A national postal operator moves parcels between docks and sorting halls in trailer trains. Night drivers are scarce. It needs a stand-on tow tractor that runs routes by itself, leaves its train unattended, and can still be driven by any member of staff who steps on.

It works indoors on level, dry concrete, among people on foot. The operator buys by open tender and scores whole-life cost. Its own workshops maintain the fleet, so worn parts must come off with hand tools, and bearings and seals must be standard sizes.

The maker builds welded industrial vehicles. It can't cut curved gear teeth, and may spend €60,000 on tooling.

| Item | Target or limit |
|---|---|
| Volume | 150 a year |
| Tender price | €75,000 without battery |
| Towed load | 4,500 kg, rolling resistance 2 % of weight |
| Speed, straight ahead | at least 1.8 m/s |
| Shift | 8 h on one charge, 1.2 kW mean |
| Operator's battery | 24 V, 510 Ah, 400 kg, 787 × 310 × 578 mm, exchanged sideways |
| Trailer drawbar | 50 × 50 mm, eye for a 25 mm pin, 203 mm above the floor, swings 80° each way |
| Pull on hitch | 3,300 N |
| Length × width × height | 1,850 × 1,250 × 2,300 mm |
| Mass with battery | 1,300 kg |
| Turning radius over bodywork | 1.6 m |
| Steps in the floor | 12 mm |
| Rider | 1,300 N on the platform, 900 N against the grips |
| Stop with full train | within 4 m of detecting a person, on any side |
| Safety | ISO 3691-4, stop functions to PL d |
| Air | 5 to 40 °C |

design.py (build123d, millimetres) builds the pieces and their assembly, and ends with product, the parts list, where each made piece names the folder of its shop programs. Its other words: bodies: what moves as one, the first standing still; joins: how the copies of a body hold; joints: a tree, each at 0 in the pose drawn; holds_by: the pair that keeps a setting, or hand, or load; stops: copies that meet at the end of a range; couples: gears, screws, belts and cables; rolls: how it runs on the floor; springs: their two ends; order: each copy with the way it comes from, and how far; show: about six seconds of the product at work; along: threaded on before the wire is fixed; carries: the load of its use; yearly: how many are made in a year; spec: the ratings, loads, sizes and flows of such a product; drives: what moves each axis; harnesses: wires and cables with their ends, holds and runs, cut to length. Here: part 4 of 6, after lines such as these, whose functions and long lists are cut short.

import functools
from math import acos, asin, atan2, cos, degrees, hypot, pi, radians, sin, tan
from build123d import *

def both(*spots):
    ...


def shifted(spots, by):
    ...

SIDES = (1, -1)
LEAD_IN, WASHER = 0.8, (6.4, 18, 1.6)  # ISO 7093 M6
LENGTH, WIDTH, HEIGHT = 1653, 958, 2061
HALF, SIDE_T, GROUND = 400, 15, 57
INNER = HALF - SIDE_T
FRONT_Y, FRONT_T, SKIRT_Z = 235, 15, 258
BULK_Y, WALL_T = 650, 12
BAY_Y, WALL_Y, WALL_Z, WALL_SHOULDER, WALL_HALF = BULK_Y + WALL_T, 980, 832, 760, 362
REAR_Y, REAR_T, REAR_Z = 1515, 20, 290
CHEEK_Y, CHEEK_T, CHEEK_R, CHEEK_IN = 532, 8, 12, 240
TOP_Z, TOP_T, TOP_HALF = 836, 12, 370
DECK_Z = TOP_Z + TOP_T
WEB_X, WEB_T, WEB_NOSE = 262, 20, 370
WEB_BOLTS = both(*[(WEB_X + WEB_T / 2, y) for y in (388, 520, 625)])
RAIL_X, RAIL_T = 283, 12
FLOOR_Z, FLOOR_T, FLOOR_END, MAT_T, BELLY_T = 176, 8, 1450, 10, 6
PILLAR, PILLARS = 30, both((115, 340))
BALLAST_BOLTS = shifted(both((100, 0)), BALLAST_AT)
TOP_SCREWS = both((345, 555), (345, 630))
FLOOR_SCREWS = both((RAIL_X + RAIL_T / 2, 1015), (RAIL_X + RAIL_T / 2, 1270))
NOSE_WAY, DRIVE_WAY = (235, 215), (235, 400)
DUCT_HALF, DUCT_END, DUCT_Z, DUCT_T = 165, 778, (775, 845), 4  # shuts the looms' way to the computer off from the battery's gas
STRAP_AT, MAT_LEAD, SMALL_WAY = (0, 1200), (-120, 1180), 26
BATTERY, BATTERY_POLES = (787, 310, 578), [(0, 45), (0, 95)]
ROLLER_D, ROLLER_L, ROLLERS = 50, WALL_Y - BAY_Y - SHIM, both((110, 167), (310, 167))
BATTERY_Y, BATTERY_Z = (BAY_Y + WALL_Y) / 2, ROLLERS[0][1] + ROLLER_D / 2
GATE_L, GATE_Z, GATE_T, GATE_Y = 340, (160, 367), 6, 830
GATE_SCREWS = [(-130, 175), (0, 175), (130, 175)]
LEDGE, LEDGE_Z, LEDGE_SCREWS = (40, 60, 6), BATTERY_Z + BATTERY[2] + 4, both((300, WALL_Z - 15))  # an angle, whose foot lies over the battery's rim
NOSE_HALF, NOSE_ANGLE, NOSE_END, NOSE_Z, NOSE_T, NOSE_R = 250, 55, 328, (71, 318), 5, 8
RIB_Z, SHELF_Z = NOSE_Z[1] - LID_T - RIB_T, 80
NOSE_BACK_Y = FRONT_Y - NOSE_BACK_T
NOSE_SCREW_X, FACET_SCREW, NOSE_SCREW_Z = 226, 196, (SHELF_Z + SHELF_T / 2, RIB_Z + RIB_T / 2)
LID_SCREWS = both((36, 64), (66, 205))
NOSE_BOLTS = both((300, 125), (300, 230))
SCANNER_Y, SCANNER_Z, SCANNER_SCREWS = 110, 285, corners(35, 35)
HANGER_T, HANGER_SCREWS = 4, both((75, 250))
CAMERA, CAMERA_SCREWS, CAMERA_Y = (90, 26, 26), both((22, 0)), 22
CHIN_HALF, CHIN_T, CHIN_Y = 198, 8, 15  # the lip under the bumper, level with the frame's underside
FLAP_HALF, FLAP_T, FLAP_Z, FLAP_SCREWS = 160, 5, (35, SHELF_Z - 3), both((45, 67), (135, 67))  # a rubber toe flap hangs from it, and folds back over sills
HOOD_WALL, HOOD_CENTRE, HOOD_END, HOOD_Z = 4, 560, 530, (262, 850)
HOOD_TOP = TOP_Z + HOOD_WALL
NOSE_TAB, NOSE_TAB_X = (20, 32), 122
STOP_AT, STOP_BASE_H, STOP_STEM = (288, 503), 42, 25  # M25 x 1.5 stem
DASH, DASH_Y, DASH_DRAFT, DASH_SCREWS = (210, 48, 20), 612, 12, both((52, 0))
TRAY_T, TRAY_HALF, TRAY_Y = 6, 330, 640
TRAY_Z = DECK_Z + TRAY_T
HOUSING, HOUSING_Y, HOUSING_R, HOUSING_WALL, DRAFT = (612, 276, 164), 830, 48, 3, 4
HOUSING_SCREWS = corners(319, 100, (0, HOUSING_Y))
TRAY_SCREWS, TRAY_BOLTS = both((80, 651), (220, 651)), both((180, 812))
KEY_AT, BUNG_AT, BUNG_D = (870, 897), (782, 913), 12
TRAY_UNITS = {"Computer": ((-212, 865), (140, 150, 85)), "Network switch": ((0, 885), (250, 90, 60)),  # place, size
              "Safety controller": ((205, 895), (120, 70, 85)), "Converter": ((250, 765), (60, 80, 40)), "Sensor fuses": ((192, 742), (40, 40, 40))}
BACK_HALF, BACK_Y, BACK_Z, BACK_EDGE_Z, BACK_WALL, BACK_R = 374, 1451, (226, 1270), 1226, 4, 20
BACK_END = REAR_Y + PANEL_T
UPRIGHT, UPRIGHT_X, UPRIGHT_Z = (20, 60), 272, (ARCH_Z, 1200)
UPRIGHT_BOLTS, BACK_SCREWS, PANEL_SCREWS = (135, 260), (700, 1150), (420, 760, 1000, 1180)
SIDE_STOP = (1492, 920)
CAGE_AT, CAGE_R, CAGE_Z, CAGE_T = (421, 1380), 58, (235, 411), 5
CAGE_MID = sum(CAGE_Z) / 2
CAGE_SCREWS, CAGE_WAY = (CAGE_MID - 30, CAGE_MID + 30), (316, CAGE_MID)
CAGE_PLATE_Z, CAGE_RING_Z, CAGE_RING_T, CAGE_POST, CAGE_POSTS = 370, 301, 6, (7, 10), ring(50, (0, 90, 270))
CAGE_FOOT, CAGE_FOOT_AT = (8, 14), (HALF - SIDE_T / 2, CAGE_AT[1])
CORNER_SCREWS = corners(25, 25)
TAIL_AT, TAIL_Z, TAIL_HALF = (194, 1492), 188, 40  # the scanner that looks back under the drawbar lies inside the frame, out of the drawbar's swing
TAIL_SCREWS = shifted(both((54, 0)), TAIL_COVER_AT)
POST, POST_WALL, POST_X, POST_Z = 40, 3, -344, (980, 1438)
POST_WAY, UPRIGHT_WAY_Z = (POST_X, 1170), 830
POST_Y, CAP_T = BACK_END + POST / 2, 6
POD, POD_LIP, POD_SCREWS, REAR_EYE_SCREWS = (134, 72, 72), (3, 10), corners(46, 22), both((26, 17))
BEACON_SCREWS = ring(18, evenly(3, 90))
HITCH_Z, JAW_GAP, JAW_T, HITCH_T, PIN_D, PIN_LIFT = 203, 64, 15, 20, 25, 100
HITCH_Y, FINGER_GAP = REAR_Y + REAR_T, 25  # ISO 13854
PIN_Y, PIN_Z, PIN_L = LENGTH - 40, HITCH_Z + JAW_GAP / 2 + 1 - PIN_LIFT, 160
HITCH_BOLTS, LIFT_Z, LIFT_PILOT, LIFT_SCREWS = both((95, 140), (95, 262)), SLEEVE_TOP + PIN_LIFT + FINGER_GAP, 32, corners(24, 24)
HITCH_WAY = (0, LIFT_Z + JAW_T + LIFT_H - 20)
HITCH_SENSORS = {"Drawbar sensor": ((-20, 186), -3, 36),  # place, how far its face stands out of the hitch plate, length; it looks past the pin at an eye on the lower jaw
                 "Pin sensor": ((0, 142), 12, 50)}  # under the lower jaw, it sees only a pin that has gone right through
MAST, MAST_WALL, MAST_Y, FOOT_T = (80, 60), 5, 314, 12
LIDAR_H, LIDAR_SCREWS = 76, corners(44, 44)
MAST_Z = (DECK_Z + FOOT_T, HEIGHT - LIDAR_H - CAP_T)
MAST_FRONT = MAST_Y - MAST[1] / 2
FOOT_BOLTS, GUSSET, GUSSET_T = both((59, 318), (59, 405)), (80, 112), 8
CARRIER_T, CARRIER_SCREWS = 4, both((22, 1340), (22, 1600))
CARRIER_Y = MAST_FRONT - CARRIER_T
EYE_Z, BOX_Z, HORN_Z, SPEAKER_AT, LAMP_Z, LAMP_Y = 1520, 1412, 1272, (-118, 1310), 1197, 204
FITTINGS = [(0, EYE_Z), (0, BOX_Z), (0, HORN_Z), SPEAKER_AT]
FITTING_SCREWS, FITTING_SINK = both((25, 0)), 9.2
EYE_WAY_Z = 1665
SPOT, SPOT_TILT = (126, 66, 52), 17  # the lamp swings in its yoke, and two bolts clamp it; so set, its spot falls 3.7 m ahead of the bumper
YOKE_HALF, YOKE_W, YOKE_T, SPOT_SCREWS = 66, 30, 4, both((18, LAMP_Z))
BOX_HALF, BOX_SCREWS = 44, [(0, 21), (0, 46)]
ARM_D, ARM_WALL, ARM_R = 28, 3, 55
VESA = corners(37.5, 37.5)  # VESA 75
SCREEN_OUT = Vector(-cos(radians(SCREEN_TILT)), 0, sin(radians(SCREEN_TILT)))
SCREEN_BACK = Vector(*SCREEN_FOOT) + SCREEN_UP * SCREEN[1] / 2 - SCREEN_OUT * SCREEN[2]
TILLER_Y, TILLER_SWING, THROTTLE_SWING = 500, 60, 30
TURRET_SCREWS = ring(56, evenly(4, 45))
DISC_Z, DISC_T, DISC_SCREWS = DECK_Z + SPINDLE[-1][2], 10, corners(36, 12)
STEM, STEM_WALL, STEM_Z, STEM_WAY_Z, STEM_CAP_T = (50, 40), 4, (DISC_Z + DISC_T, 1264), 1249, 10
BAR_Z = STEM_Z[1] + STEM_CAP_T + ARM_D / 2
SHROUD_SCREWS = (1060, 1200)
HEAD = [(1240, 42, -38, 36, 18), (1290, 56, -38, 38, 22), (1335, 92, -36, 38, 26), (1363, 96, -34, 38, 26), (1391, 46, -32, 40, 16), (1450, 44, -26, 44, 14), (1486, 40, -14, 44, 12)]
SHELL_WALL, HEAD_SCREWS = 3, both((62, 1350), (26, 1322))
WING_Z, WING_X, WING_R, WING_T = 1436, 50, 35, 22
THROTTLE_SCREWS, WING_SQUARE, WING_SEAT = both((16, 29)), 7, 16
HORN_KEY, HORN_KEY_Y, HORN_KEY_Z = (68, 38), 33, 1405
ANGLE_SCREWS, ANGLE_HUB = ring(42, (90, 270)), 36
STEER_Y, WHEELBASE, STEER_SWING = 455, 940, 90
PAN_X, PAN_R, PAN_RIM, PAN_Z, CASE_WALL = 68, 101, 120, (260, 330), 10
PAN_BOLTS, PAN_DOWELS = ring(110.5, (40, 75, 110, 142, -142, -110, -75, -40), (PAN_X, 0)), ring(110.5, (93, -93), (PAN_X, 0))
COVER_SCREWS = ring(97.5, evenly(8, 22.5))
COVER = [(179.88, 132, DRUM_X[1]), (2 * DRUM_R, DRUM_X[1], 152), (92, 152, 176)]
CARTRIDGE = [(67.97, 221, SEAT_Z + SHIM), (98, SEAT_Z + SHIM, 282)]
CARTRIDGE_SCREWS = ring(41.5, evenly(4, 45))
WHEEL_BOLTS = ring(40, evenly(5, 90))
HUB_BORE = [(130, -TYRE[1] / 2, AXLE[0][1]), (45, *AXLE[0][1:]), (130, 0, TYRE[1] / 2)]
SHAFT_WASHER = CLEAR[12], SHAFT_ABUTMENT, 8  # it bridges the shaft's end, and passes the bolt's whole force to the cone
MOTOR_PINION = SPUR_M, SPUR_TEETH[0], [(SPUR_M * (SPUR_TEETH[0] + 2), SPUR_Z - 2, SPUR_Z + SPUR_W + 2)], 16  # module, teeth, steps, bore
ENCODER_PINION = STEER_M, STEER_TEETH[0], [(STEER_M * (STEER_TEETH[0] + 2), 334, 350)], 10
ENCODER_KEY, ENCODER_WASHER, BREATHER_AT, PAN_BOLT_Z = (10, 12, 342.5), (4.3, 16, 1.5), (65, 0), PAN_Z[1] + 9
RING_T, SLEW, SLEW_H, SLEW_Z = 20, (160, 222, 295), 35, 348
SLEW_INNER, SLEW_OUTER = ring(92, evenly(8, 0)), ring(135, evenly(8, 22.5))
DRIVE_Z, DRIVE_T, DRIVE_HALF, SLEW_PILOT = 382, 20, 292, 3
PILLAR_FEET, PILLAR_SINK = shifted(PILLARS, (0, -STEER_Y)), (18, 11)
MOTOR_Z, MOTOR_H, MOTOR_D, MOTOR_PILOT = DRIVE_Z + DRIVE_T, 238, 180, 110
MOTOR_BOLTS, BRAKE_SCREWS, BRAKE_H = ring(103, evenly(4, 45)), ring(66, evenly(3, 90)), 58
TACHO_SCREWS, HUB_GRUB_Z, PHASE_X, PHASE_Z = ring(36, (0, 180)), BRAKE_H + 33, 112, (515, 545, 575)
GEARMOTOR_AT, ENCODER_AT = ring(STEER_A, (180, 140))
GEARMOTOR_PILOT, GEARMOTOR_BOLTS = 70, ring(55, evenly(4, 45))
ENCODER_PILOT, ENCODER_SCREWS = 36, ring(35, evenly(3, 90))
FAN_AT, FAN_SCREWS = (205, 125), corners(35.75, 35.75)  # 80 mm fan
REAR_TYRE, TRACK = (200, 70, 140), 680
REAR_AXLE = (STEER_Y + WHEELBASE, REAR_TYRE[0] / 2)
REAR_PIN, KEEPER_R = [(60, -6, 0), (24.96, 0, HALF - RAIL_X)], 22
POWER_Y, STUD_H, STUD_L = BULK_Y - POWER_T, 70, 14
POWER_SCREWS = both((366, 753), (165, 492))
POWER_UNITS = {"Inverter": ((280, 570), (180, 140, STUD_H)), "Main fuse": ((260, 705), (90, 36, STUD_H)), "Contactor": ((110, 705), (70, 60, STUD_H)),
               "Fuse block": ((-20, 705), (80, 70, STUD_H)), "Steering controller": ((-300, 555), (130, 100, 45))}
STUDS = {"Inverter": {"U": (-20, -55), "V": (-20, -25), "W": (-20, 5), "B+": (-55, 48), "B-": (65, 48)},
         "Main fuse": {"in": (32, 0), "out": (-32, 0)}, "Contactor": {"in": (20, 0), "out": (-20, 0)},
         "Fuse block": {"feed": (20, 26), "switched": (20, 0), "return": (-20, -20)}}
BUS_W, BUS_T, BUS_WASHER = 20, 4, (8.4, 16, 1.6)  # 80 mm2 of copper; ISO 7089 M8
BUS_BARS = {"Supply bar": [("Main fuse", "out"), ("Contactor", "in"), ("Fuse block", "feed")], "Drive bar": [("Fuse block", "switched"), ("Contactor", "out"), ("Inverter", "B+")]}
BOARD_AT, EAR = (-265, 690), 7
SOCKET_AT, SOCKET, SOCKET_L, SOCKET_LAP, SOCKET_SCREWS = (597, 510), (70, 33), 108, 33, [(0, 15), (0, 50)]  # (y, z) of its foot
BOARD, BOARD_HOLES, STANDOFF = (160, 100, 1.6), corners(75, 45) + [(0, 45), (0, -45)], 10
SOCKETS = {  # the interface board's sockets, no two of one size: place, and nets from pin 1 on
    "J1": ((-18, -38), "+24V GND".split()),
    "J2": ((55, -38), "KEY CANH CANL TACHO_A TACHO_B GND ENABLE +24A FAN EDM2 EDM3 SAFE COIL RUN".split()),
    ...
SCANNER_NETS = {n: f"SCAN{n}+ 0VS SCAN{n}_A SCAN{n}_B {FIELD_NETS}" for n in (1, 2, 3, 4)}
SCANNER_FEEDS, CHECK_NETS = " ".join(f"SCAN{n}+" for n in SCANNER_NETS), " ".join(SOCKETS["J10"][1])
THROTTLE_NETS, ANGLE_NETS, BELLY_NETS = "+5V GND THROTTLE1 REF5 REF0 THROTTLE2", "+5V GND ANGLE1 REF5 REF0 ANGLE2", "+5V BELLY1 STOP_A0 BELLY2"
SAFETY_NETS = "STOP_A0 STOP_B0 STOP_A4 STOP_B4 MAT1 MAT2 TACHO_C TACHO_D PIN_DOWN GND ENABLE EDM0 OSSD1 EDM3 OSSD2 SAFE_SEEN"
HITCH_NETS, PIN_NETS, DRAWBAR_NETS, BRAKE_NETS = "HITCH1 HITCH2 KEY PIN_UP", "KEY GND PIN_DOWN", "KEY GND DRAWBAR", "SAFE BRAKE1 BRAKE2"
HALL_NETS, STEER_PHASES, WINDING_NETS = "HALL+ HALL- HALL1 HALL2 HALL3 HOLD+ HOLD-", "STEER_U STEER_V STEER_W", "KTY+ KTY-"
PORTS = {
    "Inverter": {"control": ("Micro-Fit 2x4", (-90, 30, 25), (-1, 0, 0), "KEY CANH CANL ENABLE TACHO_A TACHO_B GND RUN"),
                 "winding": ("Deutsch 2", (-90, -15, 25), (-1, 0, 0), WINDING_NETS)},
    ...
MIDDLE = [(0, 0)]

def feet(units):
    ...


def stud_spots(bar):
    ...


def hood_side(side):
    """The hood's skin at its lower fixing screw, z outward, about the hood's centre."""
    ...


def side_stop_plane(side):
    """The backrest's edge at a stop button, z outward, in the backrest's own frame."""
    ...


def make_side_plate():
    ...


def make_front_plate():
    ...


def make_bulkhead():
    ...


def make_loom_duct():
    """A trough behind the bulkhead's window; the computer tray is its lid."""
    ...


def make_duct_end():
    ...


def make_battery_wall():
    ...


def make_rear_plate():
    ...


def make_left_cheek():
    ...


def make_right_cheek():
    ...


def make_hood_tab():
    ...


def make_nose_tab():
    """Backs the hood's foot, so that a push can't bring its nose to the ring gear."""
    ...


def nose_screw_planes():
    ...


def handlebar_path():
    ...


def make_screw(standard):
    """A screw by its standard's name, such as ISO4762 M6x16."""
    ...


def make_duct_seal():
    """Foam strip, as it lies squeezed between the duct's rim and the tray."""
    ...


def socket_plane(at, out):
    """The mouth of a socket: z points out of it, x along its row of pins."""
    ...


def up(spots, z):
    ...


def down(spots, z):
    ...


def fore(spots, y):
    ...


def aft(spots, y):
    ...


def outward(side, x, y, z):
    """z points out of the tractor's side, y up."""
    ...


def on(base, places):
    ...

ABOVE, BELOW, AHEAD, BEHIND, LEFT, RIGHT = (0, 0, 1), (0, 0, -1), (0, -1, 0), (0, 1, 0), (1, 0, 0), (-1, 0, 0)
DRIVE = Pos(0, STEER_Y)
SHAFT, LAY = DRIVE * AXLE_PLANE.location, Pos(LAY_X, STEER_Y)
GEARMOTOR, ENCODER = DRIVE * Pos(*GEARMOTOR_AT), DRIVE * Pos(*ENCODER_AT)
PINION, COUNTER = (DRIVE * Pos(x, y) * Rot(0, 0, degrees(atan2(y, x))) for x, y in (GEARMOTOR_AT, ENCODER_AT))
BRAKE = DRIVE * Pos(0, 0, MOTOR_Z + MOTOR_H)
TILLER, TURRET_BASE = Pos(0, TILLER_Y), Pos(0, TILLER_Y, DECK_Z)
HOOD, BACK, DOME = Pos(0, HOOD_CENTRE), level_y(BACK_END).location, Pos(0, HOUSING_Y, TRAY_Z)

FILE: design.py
WHEELS = [outward(side, TRACK / 2, *REAR_AXLE) for side in SIDES]
CAGES = [Pos(side * CAGE_AT[0], CAGE_AT[1]) * Rot(0, 0, 90 - 90 * side) for side in SIDES]
HOOD_STOPS, SIDE_STOPS = up(both(STOP_AT), HOOD_TOP), [BACK * side_stop_plane(side).location for side in SIDES]
STOPS = [place * Pos(0, 0, STOP_BASE_H) for place in HOOD_STOPS] + SIDE_STOPS
DISPLAY = Plane(SCREEN_BACK, (0, -1, 0), SCREEN_OUT).location
POST_TOP, HITCH = Pos(POST_X, POST_Y, POST_Z[1]), Pos(0, PIN_Y)

LAMP = Pos(0, LAMP_Y, LAMP_Z) * Rot(90 + SPOT_TILT, 0, 0) * Pos(0, 0, SPOT[2] / 2)
CONNECTOR = Pos(-HALF - SOCKET[1] / 2, *SOCKET_AT) * Rot(0, 0, 90)
BATTERY_PLUG = CONNECTOR * Pos(0, 0, 2 * SOCKET_L - SOCKET_LAP) * Rot(0, 180, 0)
EYE, BOX, HORN, SPEAKER = fore(FITTINGS, CARRIER_Y)
UNIT = {**{name: fore([at], POWER_Y)[0] for name, (at, _) in POWER_UNITS.items()}, **{name: Pos(*at, TRAY_Z) for name, (at, _) in TRAY_UNITS.items()}}
TAIL = Pos(*TAIL_AT, TAIL_Z) * Rot(0, 0, 90)
DRAWBAR, PIN_SENSOR = (fore([at], HITCH_Y + HITCH_T + out)[0] for at, out, _ in HITCH_SENSORS.values())
BUS_STUDS = fore([spot for bar in BUS_BARS for spot in stud_spots(bar)], POWER_Y - STUD_H - BUS_T)
BAR_ENDS = [TILLER * Pos(0, 0, BAR_Z) * Plane(handlebar_path() @ end, BEHIND, (handlebar_path() % end) * way).location for end, way in ((0, -1), (1, 1))]
FLIP = Rot(180, 0, 0)

SCREWS = {  # the standard, and where each copy bears on the work
    "Ballast bolt": ("ISO4017 M16x40", [outward(-side, -WEB_X, y, z) for side in SIDES for y, z in BALLAST_BOLTS]),
    "Web bolt": ("ISO4762 M12x45", up(WEB_BOLTS, MOTOR_Z)),
    "Pillar bolt": ("ISO4762 M10x30", down(PILLARS, DRIVE_Z + PILLAR_SINK[1])),
    "Roller screw": ("ISO4762 M8x25", fore(ROLLERS, BULK_Y) + aft(ROLLERS, WALL_Y + WALL_T)),
    "Keeper screw": ("ISO4762 M6x16", [outward(-side, -RAIL_X - REAR_PIN[0][1], REAR_AXLE[0], REAR_AXLE[1] + KEEPER_R) for side in SIDES]),
    "Strap screw": ("ISO7380 M6x10", down([STRAP_AT], GROUND - 3)),
    "Cartridge screw": ("ISO4762 M6x20", on(LAY, up(CARTRIDGE_SCREWS, CARTRIDGE[1][2]))),
    "Shaft bolt": ("ISO4017 M12x30", [SHAFT * Pos(0, 0, COVER[1][2] + SHAFT_WASHER[2])]),
    "Cover screw": ("ISO4762 M6x20", on(SHAFT, up(COVER_SCREWS, COVER[1][2]))),
    "Wheel bolt": ("ISO4017 M12x25", [SHAFT * Pos(x, y, HUB_BORE[1][1]) * FLIP for x, y in WHEEL_BOLTS]),
    "Pan bolt": ("ISO4762 M8x25", on(DRIVE, up(PAN_BOLTS, PAN_BOLT_Z))),
    "Inner race bolt": ("ISO4762 M10x40", on(DRIVE, up(SLEW_INNER, SLEW_Z + SLEW_H - 11))),
    "Outer race bolt": ("ISO4762 M12x45", on(DRIVE, up(SLEW_OUTER, MOTOR_Z))),
    "Motor pinion screw": ("ISO4762 M6x16", on(DRIVE, down(MIDDLE, MOTOR_PINION[2][0][1] - 2))),
    "Motor bolt": ("ISO4762 M10x30", on(DRIVE, up(MOTOR_BOLTS, MOTOR_Z + 14))),
    "Brake screw": ("ISO4762 M6x70", on(BRAKE, up(BRAKE_SCREWS, BRAKE_H))),
    "Tacho screw": ("ISO4762 M4x10", on(BRAKE, up(TACHO_SCREWS, BRAKE_H + 3))),
    "Hub grub screw": ("ISO4026 M4x5", [BRAKE * outward(1, 11, 0, HUB_GRUB_Z)]),
    "Steering pinion screw": ("ISO4762 M8x20", on(PINION, down(MIDDLE, PAN_Z[1] - 3))),
    "Gearmotor bolt": ("ISO4762 M8x25", on(GEARMOTOR, up(GEARMOTOR_BOLTS, MOTOR_Z + 10))),
    "Encoder pinion screw": ("ISO4762 M4x12", on(COUNTER, down(MIDDLE, ENCODER_PINION[2][0][1] - ENCODER_WASHER[2]))),
    "Encoder screw": ("ISO4762 M5x12", on(ENCODER, up(ENCODER_SCREWS, MOTOR_Z + 4))),
    "Fan screw": ("ISO4762 M4x35", on(DRIVE, up(shifted(FAN_SCREWS, FAN_AT), MOTOR_Z + 25))),
    "Power unit screw": ("ISO4762 M5x12", fore(feet(POWER_UNITS), POWER_Y - 4)),
    "Board screw": ("ISO4762 M3x6", fore(shifted(BOARD_HOLES, BOARD_AT), POWER_Y - STANDOFF - BOARD[2])),
    "Power panel screw": ("ISO4762 M8x20", fore(POWER_SCREWS, POWER_Y)),
    "Socket screw": ("ISO4762 M6x40", on(CONNECTOR, aft(SOCKET_SCREWS, SOCKET[1] / 2))),
    "Turret screw": ("ISO4762 M8x30", down(shifted(TURRET_SCREWS, (0, TILLER_Y)), TOP_Z)),
    "Angle sensor screw": ("ISO4762 M4x10", down(shifted(ANGLE_SCREWS, (0, TILLER_Y)), TOP_Z - 3)),
    "Deck screw": ("ISO7380 M8x20", up(TOP_SCREWS, DECK_Z)),
    "Pillar screw": ("ISO7380 M10x30", up(PILLARS, DECK_Z)),
    "Dash screw": ("ISO7380 M4x12", up(shifted(DASH_SCREWS, (0, DASH_Y)), DECK_Z + SHELL_WALL)),
    "Tiller bolt": ("ISO4762 M6x20", on(TILLER, up(DISC_SCREWS, STEM_Z[0]))),
    "Shroud screw": ("ISO7380 M4x8", [TILLER * Rot(0, 0, a) * place for a in (0, 180) for place in fore([(0, z) for z in SHROUD_SCREWS], -STEM[1] / 2 - 4)]),
    "Throttle screw": ("TAPPING 3.9x13", on(TILLER, aft(shifted(THROTTLE_SCREWS, (0, WING_Z)), 0))),
    "Wing screw": ("ISO4762 M3x8", [outward(side, WING_X + WING_SEAT + SHELL_WALL, TILLER_Y, WING_Z) for side in SIDES]),
    "Head screw": ("TAPPING 3.9x19", on(TILLER, aft(HEAD_SCREWS, 5))),
    "Mast bolt": ("ISO4762 M12x25", up(FOOT_BOLTS, MAST_Z[0])),
    "Fitting screw": ("ISO10642 M4x12", aft([spot for at in FITTINGS for spot in shifted(FITTING_SCREWS, at)], MAST_FRONT)),
    "Carrier screw": ("ISO7380 M5x10", fore(CARRIER_SCREWS, CARRIER_Y)),
    "Lamp bracket screw": ("ISO7380 M5x10", fore(SPOT_SCREWS, MAST_FRONT - YOKE_T)),
    "Lamp bolt": ("ISO7380 M8x16", [outward(side, YOKE_HALF + YOKE_T, LAMP_Y, LAMP_Z) for side in SIDES]),
    "Box screw": ("ISO7380 M5x8", [BOX * outward(1, BOX_HALF, y, z) for y, z in BOX_SCREWS]),
    "Lidar screw": ("ISO7380 M5x10", up(shifted(LIDAR_SCREWS, (0, MAST_Y)), HEIGHT - LIDAR_H + 4)),
    "Screen screw": ("ISO7380 M4x12", on(DISPLAY, down(VESA, -CAP_T))),
    "Battery stop screw": ("ISO7380 M8x16", fore(LEDGE_SCREWS, WALL_Y - LEDGE[2])),
    "Tray screw": ("ISO7380 M6x16", up(TRAY_SCREWS, TRAY_Z)),
    "Tray bolt": ("ISO7380 M8x16", aft(TRAY_BOLTS, WALL_Y + WALL_T + TRAY_T)),
    "Tray unit screw": ("ISO4762 M5x10", up(feet(TRAY_UNITS), TRAY_Z + 4)),
    "Housing screw": ("ISO7380 M5x8", up(HOUSING_SCREWS, TRAY_Z + HOUSING_WALL)),
    "Floor screw": ("ISO7380 M6x20", up(FLOOR_SCREWS, FLOOR_Z + FLOOR_T)),
    "Hitch bolt": ("ISO4017 M16x40", aft(HITCH_BOLTS, HITCH_Y + HITCH_T)),
    "Actuator screw": ("ISO4762 M6x16", on(HITCH, up(LIFT_SCREWS, LIFT_Z + JAW_T + 6))),
    "Upright bolt": ("ISO4762 M10x40", aft(both(*[(UPRIGHT_X, z) for z in UPRIGHT_BOLTS]), HITCH_Y)),
    "Back panel screw": ("ISO7380 M6x16", aft(both(*[(UPRIGHT_X, z) for z in PANEL_SCREWS]), BACK_END)),
    "Backrest screw": ("ISO7380 M6x16", fore(both(*[(UPRIGHT_X, z) for z in BACK_SCREWS]), BACK_Y - WASHER[2])),
    "Cage screw": ("ISO7380 M6x20", fore(both(*[(UPRIGHT_X, z) for z in CAGE_SCREWS]), BACK_Y - CAGE_T)),
    "Cage foot screw": ("ISO7380 M6x30", up(both(CAGE_FOOT_AT), CAGE_Z[0] + CAGE_T)),
    "Cage tie screw": ("ISO4762 M6x110", [cage * place for cage in CAGES for place in up(CAGE_POSTS, CAGE_Z[1])]),
    "Corner scanner screw": ("ISO7380 M5x12", [cage * place for cage in CAGES for place in up(CORNER_SCREWS, CAGE_PLATE_Z + CAGE_T)] + on(TAIL, up(CORNER_SCREWS, CAGE_T))),
    "Tail screw": ("ISO7380 M8x20", aft(TAIL_SCREWS, HITCH_Y + CAGE_T)),
    "Rear camera screw": ("ISO7380 M4x12", on(POST_TOP, down(REAR_EYE_SCREWS, 0))),
    "Beacon screw": ("ISO7380 M4x12", on(POST_TOP, down(BEACON_SCREWS, CAP_T + POD[2] - SHELL_WALL))),
    "Pod screw": ("TAPPING 3.9x19", on(POST_TOP, down(POD_SCREWS, 0))),
    "Flap screw": ("ISO7380 M6x12", aft(FLAP_SCREWS, CHIN_Y + FLAP_T + WASHER[2])),
    "Bumper bolt": ("ISO4017 M12x25", fore(NOSE_BOLTS, NOSE_BACK_Y)),
    "Front scanner screw": ("ISO7380 M5x12", up(shifted(SCANNER_SCREWS, (0, SCANNER_Y)), SCANNER_Z + HANGER_T)),
    "Bumper camera screw": ("ISO7380 M4x10", up(shifted(CAMERA_SCREWS, (0, CAMERA_Y)), SCANNER_Z + HANGER_T)),
    "Hanger screw": ("ISO4762 M8x12", fore(HANGER_SCREWS, NOSE_BACK_Y - HANGER_T)),
    "Face screw": ("ISO7380 M6x16", [plane.location * Pos(0, z) for plane in nose_screw_planes() for z in NOSE_SCREW_Z]),
    "Lid screw": ("ISO7380 M6x16", up(LID_SCREWS, NOSE_Z[1])),
    "Hood screw": ("ISO7380 M6x12", [HOOD * hood_side(side).offset(WASHER[2]).location for side in SIDES]),
    "Gate screw": ("ISO7380 M8x20", [outward(side, HALF + GATE_T, GATE_Y + y, z) for side in SIDES for y, z in GATE_SCREWS]),
}
BRIGHT_SCREWS = ("Face screw", "Lid screw", "Cage screw", "Hood screw", "Lamp bolt", "Box screw")


def screws(name):
    standard, places = SCREWS[name]
    return each(places, make_screw(standard))


def each(places, piece):
    return [place * piece for place in places]


# ---------------------------------------------------------------- wiring
CHEEK_X, BELLY_Z, UPRIGHT_IN, UPRIGHT_Y = HALF - CHEEK_T, GROUND + BELLY_T, UPRIGHT_X - UPRIGHT[0] / 2, REAR_Y - UPRIGHT[1] / 2
TIES = {  # what a mount is bonded to, where, the way out of that face, the way the bundle runs, and the bundle's radius
    "panel 1": ("Power panel-1", (-160, POWER_Y, 612), AHEAD, LEFT, 6),
    "panel 2": ("Power panel-1", (-85, POWER_Y, 612), AHEAD, LEFT, 6),
    "panel 3": ("Power panel-1", (45, POWER_Y, 612), AHEAD, LEFT, 6),
    "panel 4": ("Power panel-1", (130, POWER_Y, 520), AHEAD, BELOW, 2),
    "panel 5": ("Power panel-1", (175, POWER_Y, 668), AHEAD, LEFT, 3),
    "motor top": ("Power panel-1", (-145, POWER_Y, 690), AHEAD, LEFT, 3),
    "upper 1": ("Power panel-1", (-160, POWER_Y, 751), AHEAD, LEFT, 6),
    "upper 2": ("Power panel-1", (-105, POWER_Y, 751), AHEAD, LEFT, 6),
    "upper 3": ("Power panel-1", (180, POWER_Y, 751), AHEAD, LEFT, 3),
    "tiller": ("Top deck-1", (-60, 565, TOP_Z), BELOW, AHEAD, 3),
    "tray 1": ("Network switch-1", (70, 865, TRAY_Z + 60), ABOVE, LEFT, 5),
    "tray 2": ("Safety controller-1", (215, 878, TRAY_Z + 85), ABOVE, LEFT, 5),
    "screen": ("Top deck-1", (-150, 470, TOP_Z), BELOW, (1, -3, 0), 3),
    "mast 1": ("Top deck-1", (-105, 590, TOP_Z), BELOW, AHEAD, 5),
    "mast 2": ("Top deck-1", (-105, 480, TOP_Z), BELOW, AHEAD, 6),
    "mast 3": ("Top deck-1", (-10, 385, TOP_Z), BELOW, (1, -2, 0), 6),
    "sensors 1": ("Top deck-1", (135, 590, TOP_Z), BELOW, (1, -1, 0), 9),
    "sensors 2": ("Left cheek-1", (290, 550, TOP_Z - CHEEK_T), BELOW, LEFT, 9),
    "sensors 3": ("Left cheek-1", (CHEEK_X, 548, 690), RIGHT, BELOW, 9),
    "bumper 1": ("Drive web-1", (WEB_X, 395, 300), RIGHT, BELOW, 5),
    "bumper 2": ("Bumper rib-1", (185, 30, RIB_Z), BELOW, RIGHT, 3),
    "right 0": ("Right cheek-1", (-CHEEK_X, 548, 540), LEFT, BELOW, 6),
    "cross": ("Rear belly-1", (0, 1440, BELLY_Z), ABOVE, RIGHT, 5),
    "rear 1": ("Rear plate-1", (-160, REAR_Y, 235), AHEAD, ABOVE, 6),
    "rear 2": ("Rear plate-1", (40, REAR_Y, 270), AHEAD, LEFT, 3),
    "link 1": ("Upright-2", (-UPRIGHT_IN - UPRIGHT[0], UPRIGHT_Y - 15, 960), RIGHT, ABOVE, 3),
    "link 2": ("Upright-2", (-UPRIGHT_IN - UPRIGHT[0], UPRIGHT_Y + 15, 960), RIGHT, ABOVE, 2),
    "riser 1": ("Upright-2", (-UPRIGHT_IN, UPRIGHT_Y + 15, 480), LEFT, ABOVE, 5),
    "riser 2": ("Upright-2", (-UPRIGHT_IN, UPRIGHT_Y + 15, 700), LEFT, ABOVE, 5),
    **{f"{pole} {n}": ("Bulkhead-1", (x, BULK_Y, z), AHEAD, LEFT, 8) for pole, z in (("plus", 466), ("minus", 437)) for n, x in enumerate((-250, -25, 200), 1)},
    "plus 4": ("Inverter-1", (300, POWER_Y - STUD_H, 560), AHEAD, ABOVE, 8),
}
for name, side, n in (("left", 1, 1), ("right", -1, 2)):
    TIES.update({
        f"{name} 1": ("Bulkhead-1", (side * 330, BULK_Y, 330), AHEAD, BELOW, 11),
        f"{name} 2": ("Bay belly-1", (side * 265, BATTERY_Y, BELLY_Z), ABOVE, (-side, 2, 0), 11),
        f"{name} 3": ("Rear belly-1", (side * 200, 1110, BELLY_Z), ABOVE, BEHIND, 11),
        f"{name} 4": ("Rear belly-1", (side * 200, 1340, BELLY_Z), ABOVE, BEHIND, 7),
        f"{name} 5": (f"Upright-{n}", (side * UPRIGHT_IN, UPRIGHT_Y, 240), (-side, 0, 0), ABOVE, 5),
        f"{name} 6": (f"Upright-{n}", (side * UPRIGHT_IN, UPRIGHT_Y - 15, 480), (-side, 0, 0), ABOVE, 3),
        f"{name} 7": (f"Upright-{n}", (side * UPRIGHT_IN, UPRIGHT_Y - 15, 700), (-side, 0, 0), ABOVE, 3)})
MOUNTS = {name: f"Tie mount-{n}" for n, name in enumerate(TIES, 1)}
BREAKOUTS = {  # place, and the way the trunk runs
    "board low": ((-225, 585, 628), LEFT), "board high": ((-225, 590, 752), LEFT), "fuses": ((-20, 622, 612), LEFT), "traction": ((100, 622, 605), LEFT),
    "motor": ((-95, 595, 695), AHEAD), "window": ((-55, 625, 785), LEFT), "tray": ((0, 800, 935), BEHIND), "key": ((268, 830, 945), AHEAD),
    "head": ((0, TILLER_Y + 20, 1360), ABOVE), "slot": ((105, 712, 810), AHEAD), "scanners": ((165, 790, 915), (-1, -1, 0)), "nose": ((225, 170, 222), AHEAD),
    "left fork": ((200, 1380, BELLY_Z + 13), BEHIND), "post": ((POST_X, POST_Y, POST_Z[1] - 110), ABOVE),
    "box": ((0, MAST_Y + 10, BOX_Z - 150), ABOVE), "eye": ((0, MAST_Y + 12, EYE_WAY_Z - 90), ABOVE),
}
HOLDS = {"handlebar": {"tie": "Handlebar-1", "at": (STEM[0] / 2 + 8, TILLER_Y + ARM_D / 2 + 3, BAR_Z), "along": LEFT},
         **{name: {"tie": MOUNTS[name], "at": tuple(Vector(at) + Vector(out) * (6 + r)), "along": way} for name, (_, at, out, way, r) in TIES.items()},
         **{name: {"at": at, "along": way} for name, (at, way) in BREAKOUTS.items()}}
COLOURS = {"GND": "black", "0VS": "blue", "CANH": "yellow", "CANL": "green", "KEY": "orange", "SAFE": "violet"}


def tie_plane(name):
    _, at, out, way, _ = TIES[name]
    return Plane(at, way, out)


def port(copy, place, name=None, nets=None, **words):
    """A harness end in a unit's socket, with the nets of its pins."""
    sockets = PORTS[copy.rpartition("-")[0]]
    plug, at, out, pins = sockets[name or next(iter(sockets))]
    mouth = Plane(place * socket_plane(at, out).location)
    return {"on": copy, "by": plug, "at": tuple(mouth.origin), "out": tuple(mouth.z_dir), "row": tuple(mouth.x_dir), **words}, (nets or pins).split()


def unit_port(unit, name=None, **words):
    return port(f"{unit}-1", UNIT[unit], name, **words)


def on_board(ref):
    return {"board": "Interface board-1", "ref": ref}, SOCKETS[ref][1]


def lead(copy, at, out, nets, by="lead", **words):
    return {"on": copy, "by": by, "at": at, "out": out, **words}, nets.split()


def stud(unit, name, out, net, stacked=0):
    at = (UNIT[unit] * Pos(*STUDS[unit][name], POWER_UNITS[unit][1][2] + stacked)).position
    return lead(f"{unit}-1", tuple(at), out, net, "ring M8", row=AHEAD)


def inline(plug, at, out, mates, nets=""):
    """One half of a plug pair, where a sub-assembly's loom parts from the frame's."""
    return {"by": plug, "at": at, "out": out, "mates": mates}, nets.split()


def stop_nets(link):
    return " ".join(f"STOP_{channel}{k}" for channel in "AB" for k in (link - 1, link))


def stop_port(n):
    return port(f"Stop {'base' if n <= len(HOOD_STOPS) else 'switch'}-{n}", (HOOD_STOPS + SIDE_STOPS)[n - 1], nets=stop_nets(n))


def harness(name, after, ends, runs, links):
    """Links are (from, to, wire or cable, nets, amps); each takes the next free pin of its net at both ends."""
    free = {key: list(nets) for key, (_, nets) in ends.items()}

    def pin(key, net):
        n = free[key].index(net)
        free[key][n] = None
        return str(n + 1)

    wires, cables = [], []
    for a, b, kind, nets, amps in links:
        cores = [[net, pin(a, net), pin(b, net), COLOURS.get(net, "red" if "+" in net else ("white", "brown", "grey", "pink")[k % 4]), amps] for k, net in enumerate(nets.split())]
        if "cable" in kind:
            cables.append({"kind": kind, "from": a, "to": b, **({"cores": cores} if cores else {"d": 5.5, "amps": amps})})
        else:
            wires += [[net, f"{a}.{i}", f"{b}.{j}", f"{kind} {colour}", amps] for net, i, j, colour, amps in cores]
    stations = [s for run in runs for s in (run["via"] if isinstance(run, dict) else run) if isinstance(s, str) and s not in ends]
    return {"name": name, "after": after, "ends": {key: end for key, (end, _) in ends.items()}, "holds": {s: HOLDS[s] for s in stations}, "runs": runs, "wires": wires, "cables": cables}


def direct(name, after, a, b, way, kind, amps, cover=None):
    run = ["a", *way, "b"]
    return harness(name, after, {"a": a, "b": b}, [{"via": run, "cover": cover} if cover else run], [("a", "b", kind, " ".join(a[1]), amps)])


def braided(*via):
    return {"via": list(via), "cover": "braid"}


def under_battery(name, side):
    """A loom's way through the battery bay, in acid-proof conduit."""
    return {"via": [f"{name} 1", 460, (side * 330, 605, 140), (side * 330, BAY_Y, 100), f"{name} 2", 320, (side * 200, WALL_Y, 100), f"{name} 3"], "cover": "conduit 16"}


# Rails
#   B+      battery, 24 V, through the SB350 and the 250 A fuse; 187 A with everything at rated power, 350 A for seconds; sleeved 70 mm2 leads and the Supply bar
#   DRIVE+  B+ behind the main contactor, on the Drive bar: the inverter, and STEER+ (25 A fuse) to the steering controller and its motor's brake
#   +24V    B+ behind a 10 A fuse: the interface board and its loads, 6.5 A with all of them on
#   KEY     +24V behind the board's 3 A fuse and the key switch: logic of both drives, encoders, hitch sensors, the 5 V regulator, the converter's enable
#   +24A    +24V behind the board's 4 A fuse: fan, horn, blue spot, sounder and beacon, 2.4 A
#   SAFE    +24V behind a 5 A fuse and both stop relays: contactor coil, both brake coils and hitch, 3.9 A; it drops once the tractor stands, or at once if it fails to slow
#   ENABLE  a third safe output of the safety controller, 0.1 A: the torque-off inputs of inverter and steering controller; it drops with SAFE
#   RUN     a fourth, 0.1 A: the inverter's quick-stop input; a stop switch or a scanner drops it, and the safety controller watches the ramp by TACHO_C and D
#   +24S    converter, 24 V 8 A, fed by TRAY+ (15 A fuse, 10 A from a run-down battery), on AWG18 only: computer, PoE switch, sensor fuses
#   SAFETY+, SCAN1+ to SCAN4+    +24S behind a 1 A fuse each: the safety controller, and through its terminals each scanner, 0.3 A
#   +5V     the board's regulator, 0.5 A: its controller, and the first channels of throttle, angle sensor and belly switch
#   REF5    the safety controller's own 5 V, with its return REF0, 0.05 A: the second channels of throttle and angle sensor
# Loads and sensors
#   traction motor: inverter, Phase U, V, W          brake and motor encoder: board J3, Motor top; channels go on to inverter and safety controller
#   its thermistor: Winding lead; the inverter cuts the current back from 160 C and stops driving at 175 C
#   steering motor and its brake: its controller, Steering phases and halls     contactor with its mirror contact, fan: J2, Panel loom
#   steering encoder: CANopen Safety on J4, Panel loom, and on through J9 to the safety controller, which picks fields and speed limit by it
#   throttle, horn key, belly switch, angle sensor: J5, Tiller loom     hood stops: J7, Upper loom
#   their second channels cross the board as bare tracks to J10 and the safety controller, which checks wheel angle and speed against them;
#   both belly contacts open when pressed, so a broken wire stops the tractor
#   CAN: a star of five stubs under 0.8 m at 250 kbit/s, ended on the board by two 120 ohm resistors
#   key switch: J9, Upper loom; its AUTO and MANUAL contacts go straight to the safety controller
#   side stops, hitch actuator (H-bridge) with its end signal, pin and drawbar sensors: J8, Chassis loom; without PIN_DOWN the safety controller allows only creeping
#   mat: J8, Mat lead     beacon: J8, Post loom     scanners: safety controller, Sensor loom
#   horn, sounder, blue spot: J6, Mast loom and junction box     cameras, lidar, screen: PoE switch, Sensor loom, Post loom, Mast loom, Screen lead
MAIN, HEAVY, ETHERNET, SIGNAL, SCANNER_CABLE = "70 mm2 flex silicone", "50 mm2 flex silicone", "Cat6 cable", "AWG22", "12x0.14 cable"
CAN = "2x0.14 twisted pair cable", "CANH CANL", 0.05
STEER_WIRE = "AWG12 flex silicone"
INVERTER_A, PHASE_A, STEERING_A, CONTROL_A = 150, 160, 20, 17  # at the motors' rated 3 kW and 400 W, 85 % efficient
BATTERY_A = INVERTER_A + STEERING_A + CONTROL_A
MAT_LINK, CAMERA_LINK, BEACON_LINK = (MAT_LEAD[0], 1300, BELLY_Z + 12), (-UPRIGHT_X - 23, UPRIGHT_Y - 15, 1050), (-UPRIGHT_X - 23, UPRIGHT_Y + 15, 1030)
BAY, DECK, LAST = "Gearmotor bolt-1", "Upright bolt-1", "Battery plug-1"
POLES = [(x, BATTERY_Y + y, BATTERY_Z + BATTERY[2] - 2) for x, y in BATTERY_POLES]
SOCKET_LEADS = [tuple((CONNECTOR * Pos(side * SOCKET[0] / 4, 0)).position) for side in SIDES]
LAMP_LEAD = LAMP * Pos(10, SPOT[1] / 2, -SPOT[2] / 2)
SCANNERS = {"front": ("Front scanner-1", Pos(0, SCANNER_Y, SCANNER_Z)), "left": ("Corner scanner-1", CAGES[0] * Pos(0, 0, CAGE_PLATE_Z)),
            "right": ("Corner scanner-2", CAGES[1] * Pos(0, 0, CAGE_PLATE_Z)), "tail": ("Corner scanner-3", TAIL)}
STEERING_LEADS = [(GEARMOTOR_AT[0] - 12, STEER_Y + 40, z) for z in (535, 575)]
WINDING_WAY = Vector(1, 0).rotate(Axis.Z, 60)
WINDING_LEAD = Vector(0, STEER_Y, PHASE_Z[1]) + WINDING_WAY * MOTOR_D / 2  # the thermistor's wires leave the motor behind its terminal block
HARNESSES = [
    harness("Battery leads", LAST,
            {"plug": lead("Battery socket-1", tuple(BATTERY_PLUG.position), ABOVE, "B+ GND", "heavy-duty 2", drawn="Battery plug-1", row=AHEAD, amps=350, mm2=70),
             "plus": lead("Battery-1", POLES[0], RIGHT, "B+", "ring M10", row=ABOVE), "minus": lead("Battery-1", POLES[1], RIGHT, "GND", "ring M10", row=ABOVE)},
            [["plug", 665, (-420, 650, 785), (-380, 735, 800), (-220, 850, 790), "plus"], ["plug", 750, (-425, 640, 810), (-390, 770, 810), (-220, 900, 790), "minus"]],
            [("plus", "plug", MAIN, "B+", BATTERY_A), ("minus", "plug", MAIN, "GND", BATTERY_A)]),
    direct("Supply plus", BAY, lead("Battery socket-1", SOCKET_LEADS[0], BELOW, "B+"), stud("Main fuse", "in", BELOW, "B+"),
           [205, (-390, 615, 468), "plus 1", 235, "plus 2", 235, "plus 3", 215, (280, 595, 470), "plus 4", 140], MAIN, BATTERY_A, "sleeve"),
    direct("Supply minus", BAY, lead("Battery socket-1", SOCKET_LEADS[1], BELOW, "GND"), stud("Inverter", "B-", BELOW, "GND"),
           [230, (-390, 585, 452), "minus 1", 235, "minus 2", 235, "minus 3", 310, (305, 590, 445), (340, 556, 510)], MAIN, BATTERY_A, "sleeve"),
    *[direct(f"Phase {phase}", BAY, stud("Inverter", phase, RIGHT, phase), lead("Traction stator-1", (PHASE_X, STEER_Y, z), (1, 3, 0), phase, "ring M8", row=LEFT), [180], HEAVY, PHASE_A)
      for phase, z in zip("UVW", PHASE_Z)],
    direct("Winding lead", BAY, unit_port("Inverter", "winding"), lead("Traction stator-1", tuple(WINDING_LEAD), tuple(WINDING_WAY), WINDING_NETS), [155], "AWG20 silicone", 0.01, "twisted"),
    direct("Steering phases", BAY, unit_port("Steering controller", "motor"), lead("Steering motor-1", STEERING_LEADS[0], BEHIND, STEER_PHASES), [90], STEER_WIRE, STEERING_A),
    direct("Steering halls", BAY, unit_port("Steering controller", "halls"), lead("Steering motor-1", STEERING_LEADS[1], BEHIND, HALL_NETS), [100], "AWG24", 0.45),
    harness("Panel loom", BAY,
            {"J1": on_board("J1"), "J2": on_board("J2"), "J4": on_board("J4"), "fused": unit_port("Fuse block", "lower"), "inverter": unit_port("Inverter"),
             "coil": unit_port("Contactor"), "steer control": unit_port("Steering controller", "control"), "steer supply": unit_port("Steering controller", "supply"),
             "encoder": port("Steering encoder-1", ENCODER * Pos(0, 0, MOTOR_Z)), "fan": lead("Fan-1", (FAN_AT[0] - 40, STEER_Y + FAN_AT[1] + 25, MOTOR_Z + 18), RIGHT, "+24A FAN"),
             "bus": stud("Fuse block", "return", BELOW, "GND"), "minus": stud("Inverter", "B-", (-2, 0, 1), "GND", 4)},
            [["J4", 46, "board low"], ["J1", 80, "board low"], ["steer control", 105, "board low"], ["board low", 90, "panel 1"], ["J2", 90, "panel 1"], ["steer supply", 90, "panel 1"],
             braided("panel 1", 78, "panel 2", 68, "fuses", 68, "panel 3", 58, "traction"), ["encoder", 185, "panel 2"], ["fuses", 49, "fused"], ["bus", 100, "fuses"],
             ["panel 3", 70, "coil"], ["traction", 85, "inverter"], ["traction", 100, "panel 4", 130, "fan"], ["traction", 110, "panel 5", 195, (270, 590, 660), "minus"]],
            [("fused", "J1", "AWG16", "+24V GND", 6.5), ("fused", "steer supply", STEER_WIRE, "STEER+ GND", STEERING_A), ("bus", "minus", "6 mm2 flex silicone", "GND", STEERING_A + CONTROL_A),
             ("J2", "inverter", SIGNAL, "KEY ENABLE RUN TACHO_A TACHO_B GND", 0.5), ("J2", "coil", SIGNAL, "SAFE COIL EDM2 EDM3", 0.5), ("J2", "fan", SIGNAL, "+24A FAN", 0.15),
             ("J4", "steer control", SIGNAL, "KEY ENABLE", 0.3), ("J4", "encoder", SIGNAL, "KEY GND", 0.1), ("J2", "inverter", *CAN), ("J4", "steer control", *CAN), ("J4", "encoder", *CAN)]),
    harness("Motor top", BAY,
            {"J3": on_board("J3"), "brake": port("Brake body-1", BRAKE), "encoder": port("Motor encoder-1", BRAKE * Pos(0, 0, BRAKE_H))},
            [braided("J3", 70, "motor top", 70, "motor"), ["motor", 75, "brake"], ["motor", 110, "encoder"]],
            [("J3", "brake", SIGNAL, BRAKE_NETS, 1.7), ("J3", "encoder", SIGNAL, "KEY GND TACHO_A TACHO_B TACHO_C TACHO_D", 0.1)]),

    harness("Upper loom", DECK,
            {"J7": on_board("J7"), "J9": on_board("J9"), "J10": on_board("J10"), "fused": unit_port("Fuse block", "upper"), "left stop": stop_port(1), "right stop": stop_port(2),
             "computer": unit_port("Computer"), "switch": unit_port("Network switch"), "safety": unit_port("Safety controller"), "converter": unit_port("Converter"),
             "checks": unit_port("Safety controller", "checks"), "sensor fuses": unit_port("Sensor fuses"),
             "key switch": lead("Key switch-1", (275, KEY_AT[0] - 11, KEY_AT[1] - 2), AHEAD, "KEY_FEED KEY AUTO MANUAL", "screw", row=LEFT, pitch=4)},
            [braided("right stop", 270, (-310, 515, 715), (-300, 570, 730), "board high"), ["J7", 115, "board high"], ["J10", 85, "board high"], ["board high", 85, "upper 1"], ["J9", 95, "upper 1"],
             braided("upper 1", 57, "upper 2", 65, "window", 270, (-5, 670, 805), (0, 735, 850), "tray", 105, "tray 1", 160, "tray 2", 80, "key"), ["fused", 38, "window"],
             braided("window", 250, "upper 3", 340, (235, 545, 765), (250, 505, 715), "left stop"), ["tray", 140, "computer"], ["switch", 90, "tray 1"], ["tray 1", 145, "safety"],
             ["key", 90, "converter"], ["key", 65, "key switch"], ["key", 140, "sensor fuses"], ["key", 110, "checks"]],
            [("J7", "left stop", SIGNAL, stop_nets(1), 0.1), ("J7", "right stop", SIGNAL, stop_nets(2), 0.1), ("fused", "converter", "AWG14", "TRAY+ GND", 10),
             ("J9", "key switch", SIGNAL, "KEY_FEED KEY", 1.5), ("J9", "converter", SIGNAL, "KEY", 0.1), ("J9", "computer", SIGNAL, "GND", 0.1), ("J9", "computer", *CAN),
             ("J9", "safety", SIGNAL, SAFETY_NETS, 0.1), ("J9", "safety", *CAN), ("key switch", "safety", SIGNAL, "AUTO MANUAL", 0.05),
             ("converter", "computer", "AWG18", "+24S 0VS", 2.5), ("converter", "switch", "AWG18", "+24S 0VS", 3.8),
             ("converter", "sensor fuses", "AWG18", "+24S", 1.5), ("converter", "safety", "AWG18", "0VS", 1.5), ("sensor fuses", "safety", SIGNAL, "SAFETY+", 0.6),
             ("sensor fuses", "checks", SIGNAL, SCANNER_FEEDS, 0.3), ("J10", "checks", SIGNAL, CHECK_NETS, 0.1)]),
    harness("Tiller loom", "Tiller bolt-1",
            {"J5": on_board("J5"), "angle": lead("Angle sensor-1", (-30, TILLER_Y, TOP_Z - 11), RIGHT, ANGLE_NETS),
             "throttle": port("Throttle sensor-1", TILLER * Pos(0, 0, WING_Z), fitted_in_place=True),
             "horn key": lead("Horn key-1", (10, TILLER_Y - HORN_KEY_Y + 12, HORN_KEY_Z - 4), BEHIND, "+5V HORN_KEY", "solder", row=LEFT, pitch=5),
             "belly": lead("Belly switch-1", (0, TILLER_Y + 8, HEAD[-1][0] - 6), BEHIND, BELLY_NETS, "solder", row=LEFT, pitch=5)},
            [braided("J5", 315, (-250, 570, 775), (-110, 600, 795), "tiller"), ["tiller", 85, "angle"],
             ["tiller", 680, (-35, 515, 775), (0, TILLER_Y, 790), (0, TILLER_Y, 960), (0, TILLER_Y, 1230), (0, TILLER_Y + 18, STEM_WAY_Z), (5, TILLER_Y + 26, 1275), "handlebar", 110, (48, TILLER_Y + 17, 1320), "head"],
             ["head", 55, "throttle"], ["head", 65, "horn key"], ["head", 135, (0, TILLER_Y + 28, 1440), "belly"]],
            [("J5", "throttle", "AWG24 flex", THROTTLE_NETS, 0.05), ("J5", "angle", "AWG24 flex", ANGLE_NETS, 0.05),
             ("J5", "horn key", "AWG24 flex", "+5V HORN_KEY", 0.01), ("J5", "belly", "AWG24 flex", BELLY_NETS, 0.01)]),
    direct("Computer patch", DECK, unit_port("Network switch", "computer"), unit_port("Computer", "lan"), [178, (-142, 725, 885)], ETHERNET, 0.1),
    direct("Safety patch", DECK, unit_port("Network switch", "safety"), unit_port("Safety controller", "lan"), [145, (140, 778, 875)], ETHERNET, 0.1),
    direct("Screen lead", "Mast grommet-1", unit_port("Network switch", "screen"), port("Screen-1", DISPLAY),
           [390, (-95, 735, 850), (-125, 656, 805), "screen", 620, (-40, 345, 800), (-18, MAST_Y, 825), (-18, MAST_Y, 890), *[tuple(SCREEN_BACK - SCREEN_OUT * back) for back in (295, 200, 100)]], ETHERNET, 0.4),
    harness("Mast loom", "Mast grommet-1",
            {"J6": on_board("J6"), "lan 1": unit_port("Network switch", "lidar"), "lan 2": unit_port("Network switch", "mast camera"),
             "junction": port("Junction box-1", BOX, exit=BELOW), "camera": port("Mast camera-1", EYE), "lidar": port("Lidar-1", Pos(0, MAST_Y, HEIGHT - LIDAR_H))},
            [["lan 1", 260, (-70, 735, 850), (-95, 656, 808), "mast 1"], ["lan 2", 270, (-45, 735, 850), (-85, 656, 808), "mast 1"], ["J6", 260, (-230, 550, 735), "mast 2"],
             braided("mast 1", 115, "mast 2", 145, "mast 3", 520, (0, MAST_Y - 4, DECK_Z), "box"), ["box", 150, "junction"], ["box", 325, (15, MAST_Y + 18, BOX_Z), "eye", 380, "lidar"],
             ["eye", 195, (0, MAST_FRONT, EYE_WAY_Z), "camera"]],
            [("J6", "junction", "4x0.5 cable", "+24A HORN LAMP SOUNDER", 2.1), ("lan 1", "lidar", ETHERNET, "", 0.2), ("lan 2", "camera", ETHERNET, "", 0.3)]),
    direct("Lamp lead", LAST, port("Junction box-1", BOX, "lamp"), lead("Spot lamp-1", tuple(LAMP_LEAD.position), tuple(LAMP_LEAD.y_axis.direction), "+24A LAMP"), [110], "2x0.5 cable", 0.4),
    direct("Horn lead", LAST, port("Junction box-1", BOX, "horn"), lead("Horn-1", (-46, CARRIER_Y - 38, HORN_Z), RIGHT, "+24A HORN"), [130, (-75, 210, 1280)], "2x0.5 cable", 1.5),
    direct("Speaker lead", LAST, port("Junction box-1", BOX, "speaker"), lead("Speaker-1", (SPEAKER_AT[0], CARRIER_Y - 22, SPEAKER_AT[1] + 40), ABOVE, "+24A SOUNDER"), [85], "2x0.5 cable", 0.2),
    harness("Sensor loom", DECK,
            {"lan 1": unit_port("Network switch", "bumper camera"), "lan 2": unit_port("Network switch", "rear camera"),
             **{f"safety {n}": unit_port("Safety controller", f"scanner {n}") for n in SCANNER_NETS},
             **{f"{which} scanner": port(*SCANNERS[which], nets=SCANNER_NETS[n]) for n, which in enumerate(SCANNERS, 1)},
             "front camera": port("Bumper camera-1", Pos(0, CAMERA_Y, SCANNER_Z)), "camera link": inline("M12 8", CAMERA_LINK, BELOW, "Post loom.camera link")},
            [["safety 1", 62, "scanners"], ["safety 2", 67, "scanners"], ["safety 3", 83, "scanners"], ["safety 4", 110, "scanners"], ["scanners", 150, (118, 745, 855), "slot"],
             ["lan 1", 135, (90, 755, 860), "slot"], ["lan 2", 145, (72, 755, 860), "slot"],
             braided("slot", 142, (106, 656, 805), "sensors 1", 175, "sensors 2", 175, "sensors 3"),
             braided("sensors 3", 485, (330, 500, 560), (250, 415, 450), (*DRIVE_WAY, DRIVE_Z + 10), "bumper 1", 275, (NOSE_WAY[0], FRONT_Y + 20, NOSE_WAY[1]), "nose"),
             ["nose", 145, "front scanner"], ["nose", 185, "bumper 2", 116, "front camera"],
             braided("sensors 3", 405, (372, 560, 480), "left 1"), under_battery("left", 1), braided("left 3", 240, "left 4", 40, "left fork", 245, (140, 1435, 76), "cross", 390, (-200, 1450, 90), (-245, 1480, 160), "right 5"),
             ["left 3", 365, (190, 1290, 125), "tail scanner"], ["left fork", 235, (245, 1445, 110), "left 5", 255, (240, 1490, 300), (UPRIGHT_X, 1490, CAGE_MID), (CAGE_WAY[0], BACK_Y, CAGE_MID), "left scanner"],
             ["right 5", 255, (-240, 1490, 300), (-UPRIGHT_X, 1490, CAGE_MID), (-CAGE_WAY[0], BACK_Y, CAGE_MID), "right scanner"],
             ["right 5", 250, "right 6", 230, "right 7", 300, (-243, 1480, 795), (-UPRIGHT_X, 1486, UPRIGHT_WAY_Z), (-303, 1472, 890), "link 1", 51, "camera link"]],
            [*[(f"safety {n}", f"{which} scanner", SCANNER_CABLE, SCANNER_NETS[n], 0.3) for n, which in enumerate(SCANNERS, 1)],
             ("lan 1", "front camera", ETHERNET, "", 0.1), ("lan 2", "camera link", ETHERNET, "", 0.1)]),
    harness("Chassis loom", DECK,
            {"J8": on_board("J8"), "left stop": stop_port(3), "right stop": stop_port(4), "hitch": port("Hitch actuator-1", HITCH * Pos(0, 0, LIFT_Z + JAW_T)),
             "drawbar": port("Drawbar sensor-1", DRAWBAR, exit=RIGHT, row=ABOVE), "pin": port("Pin sensor-1", PIN_SENSOR, exit=RIGHT, row=ABOVE),
             "mat link": inline("Deutsch 2", MAT_LINK, BEHIND, "Mat lead.b", "MAT1 MAT2"),
             "beacon link": inline("Deutsch 2", BEACON_LINK, BELOW, "Post loom.beacon link", "+24A BEACON")},
            [braided("J8", 180, (-345, 560, 635), "right 0", 265, (-376, 548, 430), "right 1"), under_battery("right", -1), ["right 4", 115, "mat link"],
             braided("right 3", 240, "right 4", 265, (-170, 1460, 140), "rear 1", 275, "riser 1", 230, "riser 2", 305, (-235, 1495, 885), (-UPRIGHT_X, 1490, SIDE_STOP[1]), "right stop"),
             braided("rear 1", 235, "rear 2", 345, "left 6", 230, "left 7", 305, (240, 1490, 895), (UPRIGHT_X, 1490, SIDE_STOP[1]), "left stop"),
             ["rear 1", 200, "drawbar"], ["rear 1", 245, "pin"], ["riser 2", 385, (-40, 1492, HITCH_WAY[1]), (0, REAR_Y, HITCH_WAY[1]), "hitch"],
             ["riser 2", 295, (-250, 1498, 805), (-UPRIGHT_X, 1495, UPRIGHT_WAY_Z), (-296, 1505, 890), "link 2", 46, "beacon link"]],
            [("J8", "left stop", SIGNAL, stop_nets(3), 0.1), ("J8", "right stop", SIGNAL, stop_nets(4), 0.1), ("J8", "hitch", "4x0.5 cable", HITCH_NETS, 1.7),
             ("J8", "pin", SIGNAL, PIN_NETS, 0.05), ("J8", "drawbar", SIGNAL, DRAWBAR_NETS, 0.05), ("J8", "mat link", SIGNAL, "MAT1 MAT2", 0.05), ("J8", "beacon link", SIGNAL, "+24A BEACON", 0.15)]),
    direct("Mat lead", "Presence mat-1", lead("Presence mat-1", (*MAT_LEAD, FLOOR_Z + FLOOR_T), BELOW, "MAT1 MAT2"),
           inline("Deutsch 2", MAT_LINK, AHEAD, "Chassis loom.mat link", "MAT1 MAT2"), [240], SIGNAL, 0.05),
    harness("Post loom", "Back panel screw-1",
            {"camera link": inline("M12 8", CAMERA_LINK, ABOVE, "Sensor loom.camera link"), "rear camera": port("Rear camera-1", POST_TOP * Pos(0, 0, CAP_T)),
             "beacon link": inline("Deutsch 2", BEACON_LINK, ABOVE, "Chassis loom.beacon link", "+24A BEACON"),
             "beacon": lead("Beacon-1", (POST_X, POST_Y - 5, POST_Z[1] + CAP_T + POD[2] - 14), BELOW, "+24A BEACON", "screw", row=LEFT, pitch=5)},
            [["camera link", 282, (POST_X - 3, BACK_END, POST_WAY[1]), "post"], ["beacon link", 305, (POST_X + 4, BACK_END, POST_WAY[1]), "post"], ["post", 76, "rear camera"],
             ["post", 185, (POST_X, POST_Y - 12, POST_Z[1]), (POST_X, POST_Y - 14, POST_Z[1] + 48), "beacon"]],
            [("camera link", "rear camera", ETHERNET, "", 0.1), ("beacon link", "beacon", SIGNAL, "+24A BEACON", 0.15)]),
]


if __name__ == "__main__":
    assembly = Compound(children=[
        *each([Pos(INNER, 0), Pos(-HALF, 0)], make_side_plate()),  # Side plate
        Pos(0, FRONT_Y + FRONT_T) * make_front_plate(),  # Front plate-1
        Pos(0, BAY_Y) * make_bulkhead(),  # Bulkhead-1
        Pos(0, WALL_Y + WALL_T) * make_battery_wall(),  # Battery wall-1
        Pos(0, HITCH_Y) * make_rear_plate(),  # Rear plate-1
        Pos() * make_left_cheek(),  # Left cheek-1
        Pos() * make_right_cheek(),  # Right cheek-1
        *each([HOOD * hood_side(side).offset(-HOOD_WALL - 0.2).location for side in SIDES], make_hood_tab()),  # Hood tab
        *each(aft(both((NOSE_TAB_X, SKIRT_Z)), FRONT_Y + FRONT_T), make_nose_tab()),  # Nose tab
        Pos() * make_loom_duct(),  # Loom duct-1
        Pos(0, DUCT_END + DUCT_T) * make_duct_end(),  # Duct end-1
        Pos() * make_duct_seal(),  # Duct seal-1
